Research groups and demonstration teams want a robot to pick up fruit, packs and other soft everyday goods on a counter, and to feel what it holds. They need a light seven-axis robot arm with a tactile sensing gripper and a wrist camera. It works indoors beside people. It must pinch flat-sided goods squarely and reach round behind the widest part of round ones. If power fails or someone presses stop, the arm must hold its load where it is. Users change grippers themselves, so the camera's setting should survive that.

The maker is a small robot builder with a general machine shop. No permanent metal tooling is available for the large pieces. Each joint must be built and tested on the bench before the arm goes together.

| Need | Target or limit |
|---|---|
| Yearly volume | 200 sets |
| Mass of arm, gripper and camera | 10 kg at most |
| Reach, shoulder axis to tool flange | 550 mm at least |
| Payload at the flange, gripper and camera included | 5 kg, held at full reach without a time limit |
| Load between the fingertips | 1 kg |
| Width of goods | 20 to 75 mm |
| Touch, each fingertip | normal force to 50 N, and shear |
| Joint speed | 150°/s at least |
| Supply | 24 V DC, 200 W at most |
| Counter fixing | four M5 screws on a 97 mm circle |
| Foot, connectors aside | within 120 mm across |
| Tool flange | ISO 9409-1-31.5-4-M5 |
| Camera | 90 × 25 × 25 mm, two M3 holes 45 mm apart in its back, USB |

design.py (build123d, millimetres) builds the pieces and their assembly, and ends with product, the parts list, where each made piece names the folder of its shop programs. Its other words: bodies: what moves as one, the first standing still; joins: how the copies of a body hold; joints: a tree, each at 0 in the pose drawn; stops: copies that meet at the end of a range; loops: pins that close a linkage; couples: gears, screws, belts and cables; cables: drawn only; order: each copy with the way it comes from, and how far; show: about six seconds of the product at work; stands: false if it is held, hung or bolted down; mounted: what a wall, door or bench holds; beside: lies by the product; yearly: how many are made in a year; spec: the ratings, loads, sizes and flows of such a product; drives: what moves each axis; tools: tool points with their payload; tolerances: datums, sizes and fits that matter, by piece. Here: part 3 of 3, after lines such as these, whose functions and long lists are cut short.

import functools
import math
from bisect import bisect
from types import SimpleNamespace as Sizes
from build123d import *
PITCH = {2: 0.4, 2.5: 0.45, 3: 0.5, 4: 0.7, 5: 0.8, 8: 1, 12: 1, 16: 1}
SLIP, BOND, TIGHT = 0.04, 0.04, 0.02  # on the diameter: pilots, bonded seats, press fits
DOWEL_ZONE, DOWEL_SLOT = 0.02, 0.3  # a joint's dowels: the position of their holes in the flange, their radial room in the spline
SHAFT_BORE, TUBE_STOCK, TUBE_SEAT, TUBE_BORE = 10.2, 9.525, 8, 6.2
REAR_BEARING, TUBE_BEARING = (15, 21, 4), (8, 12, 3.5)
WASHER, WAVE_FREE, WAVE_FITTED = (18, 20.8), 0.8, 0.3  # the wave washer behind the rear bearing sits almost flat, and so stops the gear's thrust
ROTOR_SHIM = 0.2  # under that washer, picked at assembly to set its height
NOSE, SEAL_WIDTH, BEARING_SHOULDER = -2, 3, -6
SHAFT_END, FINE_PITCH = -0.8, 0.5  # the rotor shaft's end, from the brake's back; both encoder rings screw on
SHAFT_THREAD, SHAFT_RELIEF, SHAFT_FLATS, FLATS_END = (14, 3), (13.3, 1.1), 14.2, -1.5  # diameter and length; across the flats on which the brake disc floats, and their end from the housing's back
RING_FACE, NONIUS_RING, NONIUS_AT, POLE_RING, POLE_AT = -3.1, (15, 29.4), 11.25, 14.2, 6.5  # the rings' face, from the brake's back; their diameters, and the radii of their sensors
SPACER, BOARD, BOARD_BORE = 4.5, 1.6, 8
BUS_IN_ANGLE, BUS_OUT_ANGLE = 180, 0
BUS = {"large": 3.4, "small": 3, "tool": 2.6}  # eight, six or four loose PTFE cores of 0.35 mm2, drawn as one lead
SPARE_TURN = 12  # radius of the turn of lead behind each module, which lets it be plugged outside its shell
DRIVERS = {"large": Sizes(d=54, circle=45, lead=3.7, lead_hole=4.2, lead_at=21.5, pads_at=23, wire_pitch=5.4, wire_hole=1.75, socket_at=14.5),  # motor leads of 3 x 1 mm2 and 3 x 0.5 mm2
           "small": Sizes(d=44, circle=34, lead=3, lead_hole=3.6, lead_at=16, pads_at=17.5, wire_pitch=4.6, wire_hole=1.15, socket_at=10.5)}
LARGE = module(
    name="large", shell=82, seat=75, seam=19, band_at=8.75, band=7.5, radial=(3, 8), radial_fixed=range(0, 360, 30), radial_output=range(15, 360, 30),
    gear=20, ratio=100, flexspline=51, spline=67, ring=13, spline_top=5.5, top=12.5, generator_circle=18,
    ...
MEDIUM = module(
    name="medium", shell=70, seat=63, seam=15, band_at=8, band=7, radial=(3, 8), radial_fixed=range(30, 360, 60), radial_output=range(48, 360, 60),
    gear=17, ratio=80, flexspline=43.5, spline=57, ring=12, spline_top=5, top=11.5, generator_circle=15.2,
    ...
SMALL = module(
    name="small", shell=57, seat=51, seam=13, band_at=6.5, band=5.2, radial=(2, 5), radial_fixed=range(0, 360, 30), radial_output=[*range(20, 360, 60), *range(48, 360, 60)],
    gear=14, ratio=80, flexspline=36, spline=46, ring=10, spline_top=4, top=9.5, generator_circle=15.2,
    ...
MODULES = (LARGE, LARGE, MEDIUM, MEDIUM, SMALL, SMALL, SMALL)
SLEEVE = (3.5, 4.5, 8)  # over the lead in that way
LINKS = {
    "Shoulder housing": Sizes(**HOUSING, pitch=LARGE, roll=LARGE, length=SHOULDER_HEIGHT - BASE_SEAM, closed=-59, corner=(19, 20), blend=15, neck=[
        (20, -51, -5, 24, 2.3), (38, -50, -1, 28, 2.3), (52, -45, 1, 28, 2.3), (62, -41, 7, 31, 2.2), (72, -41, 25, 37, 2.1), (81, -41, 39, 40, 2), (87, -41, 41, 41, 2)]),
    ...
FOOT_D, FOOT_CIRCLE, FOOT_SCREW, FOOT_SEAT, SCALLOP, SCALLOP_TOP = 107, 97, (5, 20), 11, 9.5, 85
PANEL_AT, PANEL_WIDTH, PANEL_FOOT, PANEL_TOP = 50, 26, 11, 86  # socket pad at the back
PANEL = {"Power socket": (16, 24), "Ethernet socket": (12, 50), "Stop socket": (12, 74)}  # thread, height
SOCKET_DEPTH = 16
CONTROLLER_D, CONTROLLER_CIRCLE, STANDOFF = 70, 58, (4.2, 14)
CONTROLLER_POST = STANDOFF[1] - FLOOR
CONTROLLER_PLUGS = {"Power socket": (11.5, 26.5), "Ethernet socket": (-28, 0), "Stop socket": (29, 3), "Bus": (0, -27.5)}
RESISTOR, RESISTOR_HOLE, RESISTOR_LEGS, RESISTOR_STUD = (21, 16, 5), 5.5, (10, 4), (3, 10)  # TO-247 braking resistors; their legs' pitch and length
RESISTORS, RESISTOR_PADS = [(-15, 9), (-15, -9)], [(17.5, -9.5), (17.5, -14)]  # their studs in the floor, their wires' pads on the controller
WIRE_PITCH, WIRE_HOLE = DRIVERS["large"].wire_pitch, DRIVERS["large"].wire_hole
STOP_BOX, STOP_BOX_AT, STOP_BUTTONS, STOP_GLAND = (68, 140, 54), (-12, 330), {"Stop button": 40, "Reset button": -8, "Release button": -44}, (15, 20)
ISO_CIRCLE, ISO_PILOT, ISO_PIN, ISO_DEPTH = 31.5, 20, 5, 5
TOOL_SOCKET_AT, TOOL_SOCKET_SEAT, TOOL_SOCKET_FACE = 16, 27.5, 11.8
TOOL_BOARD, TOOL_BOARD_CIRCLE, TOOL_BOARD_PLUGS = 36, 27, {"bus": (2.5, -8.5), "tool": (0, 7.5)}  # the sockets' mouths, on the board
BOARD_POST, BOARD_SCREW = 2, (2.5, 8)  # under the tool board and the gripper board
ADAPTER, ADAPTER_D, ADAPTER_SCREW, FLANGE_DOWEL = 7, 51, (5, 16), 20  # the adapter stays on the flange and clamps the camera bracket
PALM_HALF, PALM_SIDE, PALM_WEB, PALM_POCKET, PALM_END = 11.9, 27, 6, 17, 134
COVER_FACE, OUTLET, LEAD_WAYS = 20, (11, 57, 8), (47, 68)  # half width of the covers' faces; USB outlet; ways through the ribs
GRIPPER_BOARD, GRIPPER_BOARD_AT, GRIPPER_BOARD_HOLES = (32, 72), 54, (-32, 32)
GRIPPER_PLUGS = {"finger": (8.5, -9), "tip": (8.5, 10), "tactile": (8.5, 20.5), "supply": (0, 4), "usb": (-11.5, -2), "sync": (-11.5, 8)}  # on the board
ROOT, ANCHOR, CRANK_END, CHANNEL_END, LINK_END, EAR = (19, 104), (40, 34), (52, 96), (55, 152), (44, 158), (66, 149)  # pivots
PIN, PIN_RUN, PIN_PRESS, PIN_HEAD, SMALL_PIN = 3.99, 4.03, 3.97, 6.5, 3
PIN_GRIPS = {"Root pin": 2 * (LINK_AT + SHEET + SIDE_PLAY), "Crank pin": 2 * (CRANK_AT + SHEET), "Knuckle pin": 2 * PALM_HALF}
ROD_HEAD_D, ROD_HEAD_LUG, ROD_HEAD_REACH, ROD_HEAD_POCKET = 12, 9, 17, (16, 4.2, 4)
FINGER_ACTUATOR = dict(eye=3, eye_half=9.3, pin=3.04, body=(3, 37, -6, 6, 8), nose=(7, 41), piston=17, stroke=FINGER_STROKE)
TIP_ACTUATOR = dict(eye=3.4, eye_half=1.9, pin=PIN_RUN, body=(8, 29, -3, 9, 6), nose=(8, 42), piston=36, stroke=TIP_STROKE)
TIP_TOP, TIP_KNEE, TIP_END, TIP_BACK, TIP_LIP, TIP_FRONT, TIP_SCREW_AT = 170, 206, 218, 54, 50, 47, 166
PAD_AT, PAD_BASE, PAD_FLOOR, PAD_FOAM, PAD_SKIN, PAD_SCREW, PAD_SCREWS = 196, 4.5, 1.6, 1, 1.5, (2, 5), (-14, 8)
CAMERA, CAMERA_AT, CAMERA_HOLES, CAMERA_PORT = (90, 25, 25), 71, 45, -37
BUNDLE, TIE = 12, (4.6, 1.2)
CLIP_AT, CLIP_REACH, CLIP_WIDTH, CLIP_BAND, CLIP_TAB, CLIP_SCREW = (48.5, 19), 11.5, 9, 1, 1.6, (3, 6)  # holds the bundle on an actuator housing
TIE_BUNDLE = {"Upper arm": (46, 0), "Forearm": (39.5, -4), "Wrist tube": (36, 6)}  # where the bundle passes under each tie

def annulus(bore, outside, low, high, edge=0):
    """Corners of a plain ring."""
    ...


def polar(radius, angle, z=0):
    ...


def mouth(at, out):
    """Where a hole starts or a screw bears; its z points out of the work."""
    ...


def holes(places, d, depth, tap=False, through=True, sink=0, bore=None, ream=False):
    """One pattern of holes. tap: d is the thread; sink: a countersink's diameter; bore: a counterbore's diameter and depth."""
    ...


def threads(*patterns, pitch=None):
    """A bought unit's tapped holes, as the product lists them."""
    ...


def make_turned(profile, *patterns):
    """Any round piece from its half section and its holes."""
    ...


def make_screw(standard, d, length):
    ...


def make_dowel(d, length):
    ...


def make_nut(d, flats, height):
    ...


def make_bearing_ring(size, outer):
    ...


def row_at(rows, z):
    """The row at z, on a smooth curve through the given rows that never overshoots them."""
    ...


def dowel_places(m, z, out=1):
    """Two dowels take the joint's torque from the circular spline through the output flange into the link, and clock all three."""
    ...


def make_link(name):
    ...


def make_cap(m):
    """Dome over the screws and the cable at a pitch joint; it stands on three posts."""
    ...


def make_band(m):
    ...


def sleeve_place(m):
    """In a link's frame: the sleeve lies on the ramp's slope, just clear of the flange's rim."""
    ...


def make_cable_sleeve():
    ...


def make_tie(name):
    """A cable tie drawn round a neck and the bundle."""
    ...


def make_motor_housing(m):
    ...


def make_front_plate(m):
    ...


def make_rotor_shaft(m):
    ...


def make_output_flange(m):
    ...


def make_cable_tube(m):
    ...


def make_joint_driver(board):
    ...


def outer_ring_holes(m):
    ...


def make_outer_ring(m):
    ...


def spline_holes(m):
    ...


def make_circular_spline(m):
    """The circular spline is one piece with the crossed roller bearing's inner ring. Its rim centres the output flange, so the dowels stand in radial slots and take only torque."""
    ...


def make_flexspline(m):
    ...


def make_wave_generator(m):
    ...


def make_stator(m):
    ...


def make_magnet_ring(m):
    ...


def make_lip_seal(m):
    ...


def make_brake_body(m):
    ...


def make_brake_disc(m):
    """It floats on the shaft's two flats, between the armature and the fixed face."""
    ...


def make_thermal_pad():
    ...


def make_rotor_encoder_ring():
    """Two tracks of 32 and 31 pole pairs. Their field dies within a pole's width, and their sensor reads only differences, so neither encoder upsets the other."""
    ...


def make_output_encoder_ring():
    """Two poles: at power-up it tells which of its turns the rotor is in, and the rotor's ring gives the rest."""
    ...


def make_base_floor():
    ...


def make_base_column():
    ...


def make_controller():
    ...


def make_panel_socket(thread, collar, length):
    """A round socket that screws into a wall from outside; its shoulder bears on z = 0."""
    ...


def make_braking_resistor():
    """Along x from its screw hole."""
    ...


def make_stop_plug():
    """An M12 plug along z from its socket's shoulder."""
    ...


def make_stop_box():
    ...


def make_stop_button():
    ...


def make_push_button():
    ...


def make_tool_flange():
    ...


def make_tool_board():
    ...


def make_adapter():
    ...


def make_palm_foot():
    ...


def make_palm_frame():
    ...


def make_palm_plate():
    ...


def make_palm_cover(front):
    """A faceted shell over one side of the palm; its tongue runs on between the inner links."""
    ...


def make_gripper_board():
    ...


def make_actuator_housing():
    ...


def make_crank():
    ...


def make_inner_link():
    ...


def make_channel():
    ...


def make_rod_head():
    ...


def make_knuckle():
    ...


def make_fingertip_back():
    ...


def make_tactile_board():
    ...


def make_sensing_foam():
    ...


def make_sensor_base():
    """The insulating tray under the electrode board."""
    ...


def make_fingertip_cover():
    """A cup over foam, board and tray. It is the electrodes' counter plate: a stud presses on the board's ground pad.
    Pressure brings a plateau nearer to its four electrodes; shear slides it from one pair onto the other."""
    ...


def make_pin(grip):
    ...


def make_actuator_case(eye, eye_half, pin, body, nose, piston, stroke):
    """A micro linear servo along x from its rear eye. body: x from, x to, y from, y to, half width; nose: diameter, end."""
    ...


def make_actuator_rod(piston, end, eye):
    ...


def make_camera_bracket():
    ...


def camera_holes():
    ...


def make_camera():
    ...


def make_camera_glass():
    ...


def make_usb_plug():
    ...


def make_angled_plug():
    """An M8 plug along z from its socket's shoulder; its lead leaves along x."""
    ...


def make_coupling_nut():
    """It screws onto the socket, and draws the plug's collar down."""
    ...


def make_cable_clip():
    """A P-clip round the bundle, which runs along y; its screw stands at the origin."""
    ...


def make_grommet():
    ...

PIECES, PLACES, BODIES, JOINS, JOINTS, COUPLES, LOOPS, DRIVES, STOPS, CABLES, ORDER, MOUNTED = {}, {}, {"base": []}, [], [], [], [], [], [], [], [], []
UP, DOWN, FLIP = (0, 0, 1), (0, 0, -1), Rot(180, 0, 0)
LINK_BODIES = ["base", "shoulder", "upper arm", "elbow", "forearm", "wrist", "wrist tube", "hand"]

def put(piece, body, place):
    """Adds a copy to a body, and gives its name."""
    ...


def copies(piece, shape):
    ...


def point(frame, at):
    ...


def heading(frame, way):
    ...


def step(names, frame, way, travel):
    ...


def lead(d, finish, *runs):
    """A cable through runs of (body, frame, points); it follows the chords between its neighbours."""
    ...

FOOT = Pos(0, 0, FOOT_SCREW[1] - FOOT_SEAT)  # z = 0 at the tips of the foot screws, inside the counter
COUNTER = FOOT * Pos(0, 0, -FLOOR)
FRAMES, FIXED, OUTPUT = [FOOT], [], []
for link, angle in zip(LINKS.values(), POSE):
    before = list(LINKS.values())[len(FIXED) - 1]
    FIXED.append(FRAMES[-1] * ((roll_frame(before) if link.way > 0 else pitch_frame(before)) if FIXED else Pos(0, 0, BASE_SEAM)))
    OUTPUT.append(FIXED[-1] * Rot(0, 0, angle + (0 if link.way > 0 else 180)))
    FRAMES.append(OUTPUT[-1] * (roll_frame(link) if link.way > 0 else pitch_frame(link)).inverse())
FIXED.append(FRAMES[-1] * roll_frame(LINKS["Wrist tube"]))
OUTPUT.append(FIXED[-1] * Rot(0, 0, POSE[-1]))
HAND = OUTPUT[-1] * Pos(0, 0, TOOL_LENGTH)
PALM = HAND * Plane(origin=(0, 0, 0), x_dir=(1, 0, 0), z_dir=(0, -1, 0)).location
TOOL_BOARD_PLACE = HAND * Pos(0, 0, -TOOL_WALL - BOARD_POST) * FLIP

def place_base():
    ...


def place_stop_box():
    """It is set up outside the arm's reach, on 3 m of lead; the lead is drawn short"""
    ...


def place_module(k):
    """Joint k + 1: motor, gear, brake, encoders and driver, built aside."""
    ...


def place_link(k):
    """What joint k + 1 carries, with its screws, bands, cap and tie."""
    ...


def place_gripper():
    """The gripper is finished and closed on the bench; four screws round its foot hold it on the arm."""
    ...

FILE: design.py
# Rails, all from the 24 V, 10 A supply at the power socket, behind a 10 A fuse. The bus lead takes the first two, with CAN, to the seven joint drivers in turn:
#   24 V drive, 7.1 A, through two series switches: only the motor bridges (red leads), each of the wrist's behind a 3 A fuse. The arm is a 200 W one, so the
#       controller shares this current out, and no joint has its rated torque at its full speed. Above 26.5 V a chopper puts the two braking resistors across it (300 W).
#   24 V auxiliary, 2.9 A, through a 4 A fuse and two series switches of its own: the brakes (blue leads), the drivers' logic with both encoders, and the tool.
#       No motor can feed this rail, so the brakes close when it opens, however fast a load is coming down.
#   The stop button's two contacts, on the lead from the stop socket, each hold one switch of both rails on. The processor watches contacts and switches, tries each
#       at the start, and keeps them open after a stop until the reset button is pressed. While the release button is held, the auxiliary rail alone is on,
#       and the brakes are pulsed open so that the arm can be pushed away by hand.
#   Each bus lead is threaded through its module on the bench and gets its keyed plugs there; they pass the necks. A driver's two sockets are wired pin for pin, so
#       swapped leads do no harm. The plugs aren't drawn
#   24 V tool, 1.5 A, switched and fused on the tool board, with a CAN line of its own: through the tool socket and the angled plug to the gripper board.
#   12 V, 2 A, made on the gripper board: the four linear actuators, each on a lead with its serial line. They lock themselves when the power is cut.
#   3.3 V, made on each board (and 5 V on the drivers): logic, encoders, and the two tactile boards on their I2C leads.
#   5 V USB from the host, in the outer bundle: the camera, and the gripper board's data port, beside its red trigger lead. Ethernet runs from its socket to the controller.
def lay_bus():
    def bus_out(k):
        """From driver k through its hollow shaft."""
        m = MODULES[k]
        return [(LINK_BODIES[k], FIXED[k], [polar(r, BUS_OUT_ANGLE, m.board_back - h) for r, h in ((m.board.socket_at, 2), (6, 2.6), (0.5, 0), (-1.1, -5), (0, -13))]),
                (LINK_BODIES[k + 1], OUTPUT[k], [(0, 0, m.hat_back), (-1 if k % 2 else 0, 0, m.tube_front - 3)])]

    def bus_in(k, *way):
        m = MODULES[k]
        return LINK_BODIES[k], FIXED[k], [*way, polar(m.board.socket_at, BUS_IN_ANGLE, m.board_back - 2)]

    def spare_turn(start, end, first, last):
        """A turn of lead about the line from start to end, between two angles."""
        angles = range(first, last + 1, 60)
        return [tuple(Vector(start) + (Vector(end) - Vector(start)) * k / (len(angles) - 1) + Vector(polar(SPARE_TURN, a))) for k, a in enumerate(angles)]

    def from_behind(k, x):
        """x: where the neck lies, as seen from the module."""
        z = MODULES[k].board_back
        return bus_in(k, *spare_turn((x, 0, z - 17), (2, -7, z - 4.5), -270, 90))
    plug = CONTROLLER_PLUGS["Bus"]
    lead(BUS["large"], "black rubber", ("base", FOOT, [(*plug, CONTROLLER_POST + BOARD + 9), (*plug, 34), (12, -18, 48), (18, 0, 57)]), from_behind(0, 0))
    for k, link in enumerate(LINKS.values()):
        m, body, middle = MODULES[k + 1], LINK_BODIES[k + 1], lambda z, link=link: (sum(row_at(link.neck, z)[:2]) / 2, 0, z)
        if link.way > 0:
            z, r, x, top = m.board_back, m.board.d / 2, row_at(link.neck, m.shell / 2)[0] + 7, link.length - link.roll.top
            way = [(body, FRAMES[k + 1], [(0, 2, top - 6), *spare_turn((3 - SPARE_TURN, 0, top - 12), middle(top - 26), 60, 420), (x + 4, 4, m.shell / 2 + 9), (x, 0, m.shell / 2 + 2)]),
                   bus_in(k + 1, (r + 2.6, 0, z - 1), (r - 5, 1.5, z - 4.4), (0, 2.5, z - 5))]
        else:
            p, r = link.pitch, link.pitch.shell / 2
            way = [(body, OUTPUT[k], [(2, 0, p.top + 3.5), (9, 0, p.top + 6), (p.seat / 2 - 8, 0, p.top + 4.5)]),
                   (body, FRAMES[k + 1] * sleeve_place(p), [(0, 0, z) for z in (-1, SLEEVE[2] / 2, SLEEVE[2] + 1)]), (body, FRAMES[k + 1], [middle(r + 13)]), from_behind(k + 1, 11)]
        lead(BUS[m.driver], "black rubber", *bus_out(k), *way)
    (x, y), z = TOOL_BOARD_PLUGS["bus"], BOARD + 1.4
    lead(BUS["tool"], "black rubber", *bus_out(6), ("hand", TOOL_BOARD_PLACE, [(-2, 0, 8), *(polar(SPARE_TURN + 1.5, a, 6.5) for a in (135, 75, 15)), (x + 8, y + 1.5, z + 1), (x, y, z)]))
    x, y = TOOL_BOARD_PLUGS["tool"]
    lead(BUS["tool"], "black rubber", ("hand", TOOL_BOARD_PLACE, [(x, y, z), (x + 1, y + 6, z + 0.2)]), ("hand", OUTPUT[6], [(0, 8 - TOOL_SOCKET_SEAT, TOOL_SOCKET_AT)]))


def lay_base_leads():
    ways = {"Power socket": [(0, 24, 25), (1, 13, 33), (4, 11, 45), (9, 19, 49)], "Ethernet socket": [(-3, 26, 50), (-14, 17, 47), (-25, 5, 38)],
            "Stop socket": [(1.5, 27, 72), (9, 20, 65), (23, 10, 52)]}
    for (name, way), high in zip(ways.items(), (10, 4, 4)):
        plug, top = CONTROLLER_PLUGS[name], CONTROLLER_POST + BOARD + high
        lead(3, "grey rubber", ("base", FOOT, [(0, PANEL_AT - SOCKET_DEPTH, PANEL[name][1]), *way, (*plug, top + 14), (*plug, top)]))
    for (x, y), (pad_x, pad_y) in zip(RESISTORS, RESISTOR_PADS):
        tip = x + RESISTOR[0] - RESISTOR_HOLE + RESISTOR_LEGS[1]
        for side, pad in ((-1, pad_x), (1, pad_x + WIRE_PITCH)):
            leg = y + side * RESISTOR_LEGS[0] / 2
            lead(1.8, "white rubber", ("base", FOOT, [(tip, leg, RESISTOR[2] / 2), (tip + 4, leg, RESISTOR[2] / 2), (pad - 1.5, pad_y + (leg - pad_y) / 5, 6), (pad, pad_y, CONTROLLER_POST)]))


def lay_outer_cables():
    lead(5, "black rubber", ("hand", HAND, [(0, -57.5, 7), (0, -58, 55), (0, -58, 100), (0, -50, 125), (0, -32, 132), (0, -18, 116), (0, -15.8, 94), (0, -12, 78), (0, -1, 69), (0, 5.5, GRIPPER_BOARD_AT + GRIPPER_PLUGS["supply"][1])]))
    # The bundle ends in the clip. Its three leads go on from there, below or beside the camera's view.
    x, y, z = CLIP_AT[0] - CLIP_REACH, PALM_HALF + CLIP_BAND + BUNDLE / 2, CLIP_AT[1] + CLIP_WIDTH
    lead(4.5, "black rubber", ("hand", HAND, [(CAMERA_PORT, CAMERA_AT, -22), (-38, 68, -33), (-34, 52, -35), (-22, 38, -20), (-8, 35, -8), (12, 38, -10), (40, 54, -14), (62, 74, -8),
                                              (68, 77, 14), (62, 66, 37), (52, 46, 48), (42, 26, 43), (x + 2.5, y + 1, z + 4), (x + 2.5, y, z)]))
    for side, d, finish in ((-1.3, 3.5, "black rubber"), (1.7, 2.4, "red rubber")):
        outlet = [(OUTLET[0] + side, out, OUTLET[1]) for out in (13, 21, 29)]
        lead(d, finish, ("hand", HAND, [*outlet, (19 + side, 38 - side, 54), (30, 32 - side, 46), (x - 3, y + 3 - side, z + 7), (x - 2.5, y - side, z)]))
    tied = lambda name: (*TIE_BUNDLE[name], LINKS[name].tie_at)
    # The three leads go on in a spiral wrap, drawn as one smooth cable with one plug at the host
    # From the clip to the wrist's tie there are 310 of it; a whole turn of J7 either way winds up 265.
    slack = [(x + 1, y - 1, 4), (46, 13, -10), (66, 6, -18), (90, 9, -14), (103, 28, -9), (97, 50, -13), (73, 62, -25), (40, 60, -38), (8, 50, -42)]
    lead(BUNDLE, "black plastic", ("hand", HAND, [(x, y, z), (x, y, z - CLIP_WIDTH), (x, y, z - 2 * CLIP_WIDTH + 3), *slack]),
         ("wrist tube", FRAMES[6], [(37, -20, 78), (36, 0, 54), tied("Wrist tube"), (47, 11, 10), (76, 18, -16), (96, 12, -45)]),
         ("forearm", FRAMES[4], [(56, 106, 191), (52, 95, 152), (45, 61, 107), (38, 21, 72), tied("Forearm"), (48, -16, 20), (50, -18, -5), (58, -14, -38), (90, -16, -62), (116, -19, -104)]),
         ("upper arm", FRAMES[2], [(132, 107, 153), (109, 81, 103), (75, 45, 84), (50, 18, 68), tied("Upper arm"), (54, -17, 24), (56, -28, -7), (54, -35, -41)]),
         ("base", COUNTER, [(45, -22, 152), (54, 15, 98), (49, 60, 41), (38, 100, 14), (25, 145, 10), (20, 170, 10)]))
    ORDER.append(step(put("Host plug", "base", COUNTER * Pos(20, 195, 10) * Rot(90, 0, 0)), COUNTER, UP, 30))


place_base()
for joint in range(len(MODULES)):
    place_module(joint)
    place_link(joint)
place_gripper()
place_stop_box()
lay_bus()
lay_base_leads()
lay_outer_cables()


# ---------------------------------------------------------------- what each piece is
def made(name, material, finish, **more):
    PIECES[name] = {"folder": name.lower().replace(",", "").replace(" ", "_"), "material": material, "finish": finish, **more}


def bought(name, title, finish, material, grams, **more):
    PIECES[name] = {"bought": title, "finish": finish, "material": material, "grams": grams, **more}


def male(d, length, start=(0, 0, 0), way=DOWN):
    return [{"male": True, "d": d, "pitch": PITCH[d], "from": start, "to": tuple(Vector(start) + Vector(way) * length)}]


TOLERANCES = {}
ALLOY, SHEET_ALLOY, WHITE, BLACK, BRIGHT = "aluminium 6061-T6", "aluminium 5052-H32", "white paint", "#1b1c22 anodised", "aluminium"
for piece in ("Base column", *LINKS):
    made(piece, "aluminium A356", WHITE)  # heat treated to T6 before machining
for piece, material, finish in (
        ("Base floor", SHEET_ALLOY, BLACK), ("Tool flange", ALLOY, WHITE), ("Camera bracket", SHEET_ALLOY, BRIGHT), ("Gripper adapter", ALLOY, BLACK), ("Palm foot", ALLOY, BLACK),
        ("Palm frame", ALLOY, BLACK), ("Palm plate", SHEET_ALLOY, BRIGHT), ("Actuator housing", ALLOY, BLACK), ("Crank", SHEET_ALLOY, BLACK), ("Inner link", SHEET_ALLOY, BLACK),
        ("Finger channel", ALLOY, BLACK), ("Rod head", ALLOY, BRIGHT), ("Finger knuckle", ALLOY, BRIGHT), ("Fingertip back", ALLOY, BLACK), ("Front cover", "PA12", "black plastic"),
        ("Back cover", "PA12", "black plastic"), ("Sensor base", "PA12", "black plastic"), ("Sensing foam", "foam", "grey foam"),
        ("Fingertip cover", "silicone", "black rubber"),  # a conductive, carbon-filled grade; grounded
        *((pin, "stainless steel 303", "stainless steel") for pin in PIN_GRIPS),
        *((board, "FR4", "green plastic") for board in ("Controller", "Joint driver, large", "Joint driver, small", "Tool board", "Gripper board", "Tactile board"))):
    made(piece, material, finish)
for m, (ring, flexspline, spline, generator, stator, magnets, coil, disc) in (
        (LARGE, (185, 34, 98, 75, 185, 48, 135, 7)), (MEDIUM, (110, 25, 62, 48, 116, 55, 88, 7)), (SMALL, (60, 16, 35, 25, 48, 11, 42, 7))):
    for piece, material, finish in (("Motor housing", ALLOY, BRIGHT), ("Front plate", ALLOY, BRIGHT), ("Output flange", "aluminium 7075-T6", BRIGHT), ("Cable tube", ALLOY, BRIGHT),
                                    ("Rotor shaft", "alloy steel 42CrMo4", "steel"), ("Joint cap", "PA12", "#34363c plastic"), ("Band", "silicone", "black rubber")):
        made(f"{piece}, {m.name}", material, finish)
    gear = f"strain wave reducer size {m.gear}, ratio {m.ratio}, hat type with crossed roller bearing, to drawing, {m.rated} N m rated, {m.peak} N m peak"
    motor = f"frameless brushless motor {m.stator} x {m.stack}, 24 V, {m.motor_torque} N m"
    brake = f"power-off brake {m.brake_torque} N m, 24 V 4 W, to drawing"
    TOLERANCES[f"Output flange, {m.name}"] = {"datums": [polar(m.dowel_circle / 2, 30, m.spline_top), ((m.spline + SLIP) / 2, 0, m.spline_top / 2)],
                                              "features": [{"at": tuple(at.position), "size": "H7", "position": DOWEL_ZONE} for at in dowel_places(m, m.spline_top + 1)]}
    PIECES[f"Joint dowel, {m.name}"] = {"bought": f"ISO2338 {m.dowel[0]}x{m.dowel[1]}"}
    bought(f"Crossed roller outer ring, {m.name}", gear, "steel", "bearing steel 100Cr6", ring, threads=threads(*outer_ring_holes(m)))
    bought(f"Flexspline, {m.name}", gear, "steel", "alloy steel 42CrMo4", flexspline)
    bought(f"Circular spline, {m.name}", gear, "steel", "bearing steel 100Cr6", spline, threads=threads(*spline_holes(m)))
    bought(f"Wave generator, {m.name}", gear, "steel", "bearing steel 100Cr6", generator)
    bought(f"Motor stator, {m.name}", motor, "copper", "electrical steel M270-35A", stator)
    bought(f"Motor rotor, {m.name}", motor, "blackened steel", "steel", magnets)
    bought(f"Brake coil, {m.name}", brake, "zinc steel", "steel", coil)
    bought(f"Brake disc, {m.name}", brake, "blackened steel", "steel", disc)
    bought(f"Lip seal {m.bearing[0]}", f"rotary shaft lip seal {m.bearing[0]} x {m.bearing[0] + 6} x {SEAL_WIDTH}", "black rubber", "rubber NBR", 1)
for title, size, grams in (("6705", LARGE.bearing, 7), ("6704", SMALL.bearing, 6), ("6702", REAR_BEARING, 3.6), ("MR128", TUBE_BEARING, 1)):
    for ring in ("outer", "inner"):
        bought(f"Bearing {title} {ring} ring", f"ball bearing {title}-2RS, {size[0]} x {size[1]} x {size[2]}", "steel", "bearing steel 100Cr6", grams / 2)
for name in TIE_BUNDLE:
    bought(f"Cable tie, {name.lower()}", "cable tie 4.6 x 300", "#e4ec1c plastic", "PA6", 1.5, flexible=True)
for part, finish, material, grams in (("case", BLACK, "aluminium", 24), ("rod", "stainless steel", "stainless steel 303", 4)):
    bought(f"Finger actuator {part}", "micro linear servo actuator 12 V, 16 mm stroke, 100 N, self-locking screw, with potentiometer", finish, material, grams)
    bought(f"Tip actuator {part}", "micro linear servo actuator 12 V, 10 mm stroke, 100 N, self-locking screw, with potentiometer", finish, material, grams * 0.7)
PIECES["Finger actuator rod"]["threads"] = male(3, 5, (math.dist(ANCHOR, CRANK_END) - ROD_HEAD_REACH, 0, 0), (1, 0, 0))
bought("Wave washer", f"wave spring washer {WASHER[0]} x {WASHER[1]} x 0.25, free height {WAVE_FREE}", "steel", "spring steel", 0.2)  # drawn flat at its working height
bought("Rotor shim", f"shim ring {WASHER[0]} x {WASHER[1]} x {ROTOR_SHIM}, from a set in steps of 0.025", "steel", "spring steel", 0.1)
bought("Rotor encoder ring", "magnetic encoder ring 15 x 29.4, bonded NdFeB, nonius tracks 32/31, on a threaded hub", "dark grey plastic", "steel", 7,
       threads=threads(holes([Pos(0, 0, SHAFT_END + SHAFT_THREAD[1])], SHAFT_THREAD[0], SHAFT_THREAD[1]), pitch=FINE_PITCH))
bought("Output encoder ring", "absolute magnetic encoder ring 8 x 14, bonded NdFeB, diametric, on a threaded hub", "dark grey plastic", "steel", 2,
       threads=threads(holes([Pos(0, 0, SHAFT_END)], TUBE_SEAT, SHAFT_END - RING_FACE), pitch=FINE_PITCH))
bought("Driver spacer", "round spacer 2.2 x 4 x 4.5", "brass", "brass", 0.3)
bought("Board spacer", "round spacer 2.7 x 5 x 2", "brass", "brass", 0.2)
bought("Power socket", "round power socket M16, 2 pins, 24 V 12 A, keyed", "chrome", "brass", 18, threads=male(16, SOCKET_DEPTH))
bought("Ethernet socket", "Ethernet socket M12, D-coded", "chrome", "brass", 12, threads=male(12, SOCKET_DEPTH))
bought("Stop socket", "stop socket M12, 8 pins, A-coded, 24 V 2 A", "chrome", "brass", 12, threads=male(12, SOCKET_DEPTH) + male(12, 6, (0, 0, 9)))
bought("Stop plug", "plug M12, 8 pins, A-coded, 24 V 2 A", "black plastic", "TPU", 14, threads=threads(holes([mouth((0, 0, 3), DOWN)], 12, 6, tap=True)))
for piece, finish, grams in (("Stop box", "#f2c811 plastic", 130), ("Stop button", "red plastic", 35), ("Reset button", "blue plastic", 15), ("Release button", "black plastic", 15)):
    bought(piece, "emergency stop box: latching mushroom with two normally closed contacts, reset and brake release buttons, 24 V 1 A", finish, "PC", grams)
bought("Braking resistor", "power resistor 4.7 ohm 100 W, TO-247, on thermal paste", "black plastic", "PPS-GF40", 4)
bought("Cable clip", "P-clip 12 x 9, lined", "black rubber", "stainless steel 304", 4)
bought("Tool socket", "tool socket M8, 4 pins, 24 V 3 A, keyed", "chrome", "brass", 5, threads=male(8, 8) + male(8, 6, (0, 0, 9)))
bought("Tool plug", "angled plug M8, 4 pins, 24 V 3 A, keyed", "black plastic", "TPU", 6)
bought("Coupling nut", PIECES["Tool plug"]["bought"], "chrome", "brass", 2, threads=threads(holes([mouth((0, 0, 4), DOWN)], 8, 6, tap=True)))
bought("Camera", "stereo depth camera 90 x 25 x 25, USB 5 V 2 W", "#d9dade paint", "aluminium", 68, threads=threads(camera_holes()))
bought("Camera glass", PIECES["Camera"]["bought"], "#26262a plastic", "glass", 4)
bought("Camera plug", "USB-C plug, locking", "black plastic", "TPU", 7)
bought("Host plug", "USB plug to the host computer, locking", "black plastic", "TPU", 7)
bought("Cable sleeve", "silicone sleeving 3.5 x 4.5", "white rubber", "silicone", 0.1)
bought("Thermal pad", "thermal gap pad 22 x 4 x 4.5, 6 W/mK, self-adhesive", "blue rubber", "silicone", 1.3)
bought("Grommet", "cable grommet 6 x 8", "black rubber", "rubber EPDM", 0.3)
PIECES.update({"Controller standoff": {"bought": f"STANDOFF M3x{STANDOFF[1]}"}, "Pin washer": {"bought": "ISO7089 M2.5"},
               "Ear dowel": {"bought": "ISO2338 3x16"}, "Anchor dowel": {"bought": "ISO2338 3x22"}, "Flange dowel": {"bought": f"ISO2338 {ISO_PIN}x{FLANGE_DOWEL}"},
               "Resistor stud": {"bought": f"STUD M3x{RESISTOR_STUD[1]}"}, "Resistor washer": {"bought": "ISO7089 M3"}, "Resistor nut": {"bought": "ISO4032 M3"}})

if __name__ == "__main__":
    assembly = Compound(children=[
        *copies("Base floor", make_base_floor()),  # Base floor
        *copies("Base column", make_base_column()),  # Base column
        *copies("Controller standoff", make_turned(annulus(3, STANDOFF[0], 0, STANDOFF[1]))),  # Controller standoff
        *copies("Resistor stud", make_turned(annulus(0, RESISTOR_STUD[0], 0, RESISTOR_STUD[1]))),  # Resistor stud
        *copies("Braking resistor", make_braking_resistor()),  # Braking resistor
        *copies("Resistor washer", make_turned(annulus(3.2, 7, 0, 0.5))),  # Resistor washer
        *copies("Resistor nut", make_nut(3, 5.5, 2.4)),  # Resistor nut
        *copies("Controller", make_controller()),  # Controller
        *copies("Power socket", make_panel_socket(16, 19, SOCKET_DEPTH)),  # Power socket
        *copies("Ethernet socket", make_panel_socket(12, 14, SOCKET_DEPTH)),  # Ethernet socket
        *copies("Stop socket", make_panel_socket(12, 14, SOCKET_DEPTH)),  # Stop socket
        *copies("Stop plug", make_stop_plug()),  # Stop plug
        *copies("Stop box", make_stop_box()),  # Stop box
        *copies("Stop button", make_stop_button()),  # Stop button
        *copies("Reset button", make_push_button()),  # Reset button
        *copies("Release button", make_push_button()),  # Release button
        *copies("Motor housing, large", make_motor_housing(LARGE)),  # Motor housing, large
        *copies("Motor stator, large", make_stator(LARGE)),  # Motor stator, large
        *copies("Rotor shaft, large", make_rotor_shaft(LARGE)),  # Rotor shaft, large
        *copies("Motor rotor, large", make_magnet_ring(LARGE)),  # Motor rotor, large
        *copies("Front plate, large", make_front_plate(LARGE)),  # Front plate, large
        *copies("Rotor shim", make_turned(annulus(*WASHER, 0, ROTOR_SHIM))),  # Rotor shim
        *copies("Wave washer", make_turned(annulus(*WASHER, 0, WAVE_FITTED))),  # Wave washer
        *copies("Bearing 6702 outer ring", make_bearing_ring(REAR_BEARING, True)),  # Bearing 6702 outer ring
        *copies("Bearing 6702 inner ring", make_bearing_ring(REAR_BEARING, False)),  # Bearing 6702 inner ring
        *copies("Bearing 6705 outer ring", make_bearing_ring(LARGE.bearing, True)),  # Bearing 6705 outer ring
        *copies("Bearing 6705 inner ring", make_bearing_ring(LARGE.bearing, False)),  # Bearing 6705 inner ring
        *copies("Bearing MR128 outer ring", make_bearing_ring(TUBE_BEARING, True)),  # Bearing MR128 outer ring
        *copies("Bearing MR128 inner ring", make_bearing_ring(TUBE_BEARING, False)),  # Bearing MR128 inner ring
        *copies("Lip seal 25", make_lip_seal(LARGE)),  # Lip seal 25
        *copies("Crossed roller outer ring, large", make_outer_ring(LARGE)),  # Crossed roller outer ring, large
        *copies("Flexspline, large", make_flexspline(LARGE)),  # Flexspline, large
        *copies("Circular spline, large", make_circular_spline(LARGE)),  # Circular spline, large
        *copies("Wave generator, large", make_wave_generator(LARGE)),  # Wave generator, large
        *copies("Output flange, large", make_output_flange(LARGE)),  # Output flange, large
        *copies("Joint dowel, large", make_dowel(*LARGE.dowel)),  # Joint dowel, large
        *copies("Cable tube, large", make_cable_tube(LARGE)),  # Cable tube, large
        *copies("Brake coil, large", make_brake_body(LARGE)),  # Brake coil, large
        *copies("Brake disc, large", make_brake_disc(LARGE)),  # Brake disc, large
        *copies("Rotor encoder ring", make_rotor_encoder_ring()),  # Rotor encoder ring
        *copies("Output encoder ring", make_output_encoder_ring()),  # Output encoder ring
        *copies("Driver spacer", make_turned(annulus(2.2, 4, 0, SPACER))),  # Driver spacer
        *copies("Thermal pad", make_thermal_pad()),  # Thermal pad
        *copies("Joint driver, large", make_joint_driver(DRIVERS["large"])),  # Joint driver, large
        *copies("Shoulder housing", make_link("Shoulder housing")),  # Shoulder housing
        *copies("Band, large", make_band(LARGE)),  # Band, large
        *copies("Upper arm", make_link("Upper arm")),  # Upper arm
        *copies("Cable sleeve", make_cable_sleeve()),  # Cable sleeve
        *copies("Joint cap, large", make_cap(LARGE)),  # Joint cap, large
        *copies("Cable tie, upper arm", make_tie("Upper arm")),  # Cable tie, upper arm
        *copies("Motor housing, medium", make_motor_housing(MEDIUM)),  # Motor housing, medium
        *copies("Motor stator, medium", make_stator(MEDIUM)),  # Motor stator, medium
        *copies("Rotor shaft, medium", make_rotor_shaft(MEDIUM)),  # Rotor shaft, medium
        *copies("Motor rotor, medium", make_magnet_ring(MEDIUM)),  # Motor rotor, medium
        *copies("Front plate, medium", make_front_plate(MEDIUM)),  # Front plate, medium
        *copies("Bearing 6704 outer ring", make_bearing_ring(SMALL.bearing, True)),  # Bearing 6704 outer ring
        *copies("Bearing 6704 inner ring", make_bearing_ring(SMALL.bearing, False)),  # Bearing 6704 inner ring
        *copies("Lip seal 20", make_lip_seal(SMALL)),  # Lip seal 20
        *copies("Crossed roller outer ring, medium", make_outer_ring(MEDIUM)),  # Crossed roller outer ring, medium
        *copies("Flexspline, medium", make_flexspline(MEDIUM)),  # Flexspline, medium
        *copies("Circular spline, medium", make_circular_spline(MEDIUM)),  # Circular spline, medium
        *copies("Wave generator, medium", make_wave_generator(MEDIUM)),  # Wave generator, medium
        *copies("Output flange, medium", make_output_flange(MEDIUM)),  # Output flange, medium
        *copies("Joint dowel, medium", make_dowel(*MEDIUM.dowel)),  # Joint dowel, medium
        *copies("Cable tube, medium", make_cable_tube(MEDIUM)),  # Cable tube, medium
        *copies("Brake coil, medium", make_brake_body(MEDIUM)),  # Brake coil, medium
        *copies("Brake disc, medium", make_brake_disc(MEDIUM)),  # Brake disc, medium
        *copies("Elbow housing", make_link("Elbow housing")),  # Elbow housing
        *copies("Band, medium", make_band(MEDIUM)),  # Band, medium
        *copies("Forearm", make_link("Forearm")),  # Forearm
        *copies("Joint cap, medium", make_cap(MEDIUM)),  # Joint cap, medium
        *copies("Cable tie, forearm", make_tie("Forearm")),  # Cable tie, forearm
        *copies("Motor housing, small", make_motor_housing(SMALL)),  # Motor housing, small
        *copies("Motor stator, small", make_stator(SMALL)),  # Motor stator, small
        *copies("Rotor shaft, small", make_rotor_shaft(SMALL)),  # Rotor shaft, small
        *copies("Motor rotor, small", make_magnet_ring(SMALL)),  # Motor rotor, small
        *copies("Front plate, small", make_front_plate(SMALL)),  # Front plate, small
        *copies("Crossed roller outer ring, small", make_outer_ring(SMALL)),  # Crossed roller outer ring, small
        *copies("Flexspline, small", make_flexspline(SMALL)),  # Flexspline, small
        *copies("Circular spline, small", make_circular_spline(SMALL)),  # Circular spline, small
        *copies("Wave generator, small", make_wave_generator(SMALL)),  # Wave generator, small
        *copies("Output flange, small", make_output_flange(SMALL)),  # Output flange, small
        *copies("Joint dowel, small", make_dowel(*SMALL.dowel)),  # Joint dowel, small
        *copies("Cable tube, small", make_cable_tube(SMALL)),  # Cable tube, small
        *copies("Brake coil, small", make_brake_body(SMALL)),  # Brake coil, small
        *copies("Brake disc, small", make_brake_disc(SMALL)),  # Brake disc, small
        *copies("Joint driver, small", make_joint_driver(DRIVERS["small"])),  # Joint driver, small
        *copies("Wrist housing", make_link("Wrist housing")),  # Wrist housing
        *copies("Band, small", make_band(SMALL)),  # Band, small
        *copies("Wrist tube", make_link("Wrist tube")),  # Wrist tube
        *copies("Joint cap, small", make_cap(SMALL)),  # Joint cap, small
        *copies("Cable tie, wrist tube", make_tie("Wrist tube")),  # Cable tie, wrist tube
        *copies("Tool flange", make_tool_flange()),  # Tool flange
        *copies("Tool board", make_tool_board()),  # Tool board
        *copies("Tool socket", make_panel_socket(8, 10, 8)),  # Tool socket
        *copies("Tool plug", make_angled_plug()),  # Tool plug
        *copies("Coupling nut", make_coupling_nut()),  # Coupling nut
        *copies("Flange dowel", make_dowel(ISO_PIN, FLANGE_DOWEL)),  # Flange dowel
        *copies("Camera bracket", make_camera_bracket()),  # Camera bracket
        *copies("Gripper adapter", make_adapter()),  # Gripper adapter
        *copies("Palm foot", make_palm_foot()),  # Palm foot
        *copies("Palm frame", make_palm_frame()),  # Palm frame
        *copies("Palm plate", make_palm_plate()),  # Palm plate
        *copies("Camera", make_camera()),  # Camera
        *copies("Camera glass", make_camera_glass()),  # Camera glass
        *copies("Camera plug", make_usb_plug()),  # Camera plug
        *copies("Board spacer", make_turned(annulus(2.7, 5, 0, BOARD_POST))),  # Board spacer
        *copies("Gripper board", make_gripper_board()),  # Gripper board
        *copies("Grommet", make_grommet()),  # Grommet
        *copies("Cable clip", make_cable_clip()),  # Cable clip
        *copies("Finger knuckle", make_knuckle()),  # Finger knuckle
        *copies("Fingertip back", make_fingertip_back()),  # Fingertip back
        *copies("Sensor base", make_sensor_base()),  # Sensor base
        *copies("Tactile board", make_tactile_board()),  # Tactile board
        *copies("Sensing foam", make_sensing_foam()),  # Sensing foam
        *copies("Fingertip cover", make_fingertip_cover()),  # Fingertip cover
        *copies("Ear dowel", make_dowel(SMALL_PIN, 16)),  # Ear dowel
        *copies("Finger channel", make_channel()),  # Finger channel
        *copies("Rod head", make_rod_head()),  # Rod head
        *copies("Finger actuator case", make_actuator_case(**FINGER_ACTUATOR)),  # Finger actuator case
        *copies("Finger actuator rod", make_actuator_rod(FINGER_ACTUATOR["piston"], math.dist(ANCHOR, CRANK_END) - ROD_HEAD_REACH, False)),  # Finger actuator rod
        *copies("Tip actuator case", make_actuator_case(**TIP_ACTUATOR)),  # Tip actuator case
        *copies("Tip actuator rod", make_actuator_rod(TIP_ACTUATOR["piston"], math.dist(CRANK_END, EAR), True)),  # Tip actuator rod
        *copies("Crank", make_crank()),  # Crank
        *copies("Inner link", make_inner_link()),  # Inner link
        *copies("Actuator housing", make_actuator_housing()),  # Actuator housing
        *copies("Anchor dowel", make_dowel(SMALL_PIN, 22)),  # Anchor dowel
        *copies("Knuckle pin", make_pin(PIN_GRIPS["Knuckle pin"])),  # Knuckle pin
        *copies("Pin washer", make_turned(annulus(2.7, 6, 0, 0.5))),  # Pin washer
        *copies("Crank pin", make_pin(PIN_GRIPS["Crank pin"])),  # Crank pin
        *copies("Root pin", make_pin(PIN_GRIPS["Root pin"])),  # Root pin
        *copies("Front cover", make_palm_cover(True)),  # Front cover
        *copies("Back cover", make_palm_cover(False)),  # Back cover
        *copies("Host plug", make_usb_plug()),  # Host plug
        *copies("Button screw M2.5x5, thread lock", make_screw("ISO7380", 2.5, 5)),  # Button screw M2.5x5, thread lock
        *copies("Button screw M2.5x8, thread lock", make_screw("ISO7380", 2.5, 8)),  # Button screw M2.5x8, thread lock
        *copies("Button screw M3x6, thread lock", make_screw("ISO7380", 3, 6)),  # Button screw M3x6, thread lock
        *copies("Cap screw M2.5x12, thread lock", make_screw("ISO4762", 2.5, 12)),  # Cap screw M2.5x12, thread lock
        *copies("Cap screw M2.5x30, thread lock", make_screw("ISO4762", 2.5, 30)),  # Cap screw M2.5x30, thread lock
        *copies("Cap screw M2.5x6, thread lock", make_screw("ISO4762", 2.5, 6)),  # Cap screw M2.5x6, thread lock
        *copies("Cap screw M2.5x8, thread lock", make_screw("ISO4762", 2.5, 8)),  # Cap screw M2.5x8, thread lock
        *copies("Cap screw M2x12, thread lock", make_screw("ISO4762", 2, 12)),  # Cap screw M2x12, thread lock
        *copies("Cap screw M2x16, thread lock", make_screw("ISO4762", 2, 16)),  # Cap screw M2x16, thread lock
        *copies("Cap screw M2x20, thread lock", make_screw("ISO4762", 2, 20)),  # Cap screw M2x20, thread lock
        *copies("Cap screw M2x6, thread lock", make_screw("ISO4762", 2, 6)),  # Cap screw M2x6, thread lock
        *copies("Cap screw M2x8, thread lock", make_screw("ISO4762", 2, 8)),  # Cap screw M2x8, thread lock
        *copies("Cap screw M3x12, thread lock", make_screw("ISO4762", 3, 12)),  # Cap screw M3x12, thread lock
        *copies("Cap screw M3x8, thread lock", make_screw("ISO4762", 3, 8)),  # Cap screw M3x8, thread lock
        *copies("Cap screw M4x10, thread lock", make_screw("ISO4762", 4, 10)),  # Cap screw M4x10, thread lock
        *copies("Cap screw M4x8, thread lock", make_screw("ISO4762", 4, 8)),  # Cap screw M4x8, thread lock
        *copies("Cap screw M5x20, thread lock", make_screw("ISO4762", 5, 20)),  # Cap screw M5x20, thread lock
        *copies("Countersunk screw M2.5x10, thread lock", make_screw("ISO10642", 2.5, 10)),  # Countersunk screw M2.5x10, thread lock
        *copies("Countersunk screw M2x5, thread lock", make_screw("ISO10642", 2, 5)),  # Countersunk screw M2x5, thread lock
        *copies("Countersunk screw M2x6, thread lock", make_screw("ISO10642", 2, 6)),  # Countersunk screw M2x6, thread lock
        *copies("Countersunk screw M2x8, thread lock", make_screw("ISO10642", 2, 8)),  # Countersunk screw M2x8, thread lock
        *copies("Countersunk screw M3x8, thread lock", make_screw("ISO10642", 3, 8)),  # Countersunk screw M3x8, thread lock
        *copies("Countersunk screw M5x16, thread lock", make_screw("ISO10642", 5, 16)),  # Countersunk screw M5x16, thread lock
    ])

SHOW = [
    {"move": {"left finger": -3, "right finger": -3, "left tip": 1.6, "right tip": 1.6, "J2": 9, "J4": 6, "J6": -14}, "seconds": 1},
    {"move": {"left finger": 7, "right finger": 7, "left tip": -3.6, "right tip": -3.6}, "seconds": 0.8},
    {"move": {"J2": -12, "J3": 18, "J4": -8, "J5": -25, "J6": 10}, "seconds": 1},
    {"move": {"J1": 76, "J2": 10, "J3": 0, "J4": -8, "J5": -40, "J6": -12, "J7": 60}, "seconds": 1.6},
    {"move": {"left finger": -3, "right finger": -3, "left tip": 1.6, "right tip": 1.6}, "seconds": 0.6},
    {"move": {joint: 0 for joint in ("J1", "J2", "J4", "J5", "J6", "J7", "left finger", "right finger", "left tip", "right tip")}, "seconds": 1.5}]

product = {
    "name": "Seven-axis robot arm with tactile sensing gripper", "yearly": 200, "pieces": PIECES, "bodies": BODIES, "joins": JOINS, "joints": JOINTS, "stops": STOPS,
    "loops": LOOPS, "couples": COUPLES, "drives": DRIVES, "cables": CABLES, "order": ORDER, "show": SHOW, "tolerances": TOLERANCES, "stands": False, "mounted": MOUNTED,
    "beside": ["Host plug-1", "Stop box-1", *(f"{name}-1" for name in STOP_BUTTONS)],
    "tools": [{"on": "Tool flange-1", "at": point(HAND, (0, 0, 0)), "payload_kg": 4.3}, {"on": "Palm frame-1", "at": point(HAND, (0, 0, PAD_AT)), "payload_kg": 1}],
    "spec": {"grams": 8600, "volts": 24, "watts": 200, "mates": [["Tool flange-1", "PCD 31.5"], ["Base column-1", f"PCD {FOOT_CIRCLE}"]],
             "loads": [{"on": "Fingertip back-1", "newtons": 50, "way": heading(PALM, (1, 0, 0)), "at": point(PALM, (TIP_FRONT, PAD_AT, 0))}]},  # the pad's rating
}
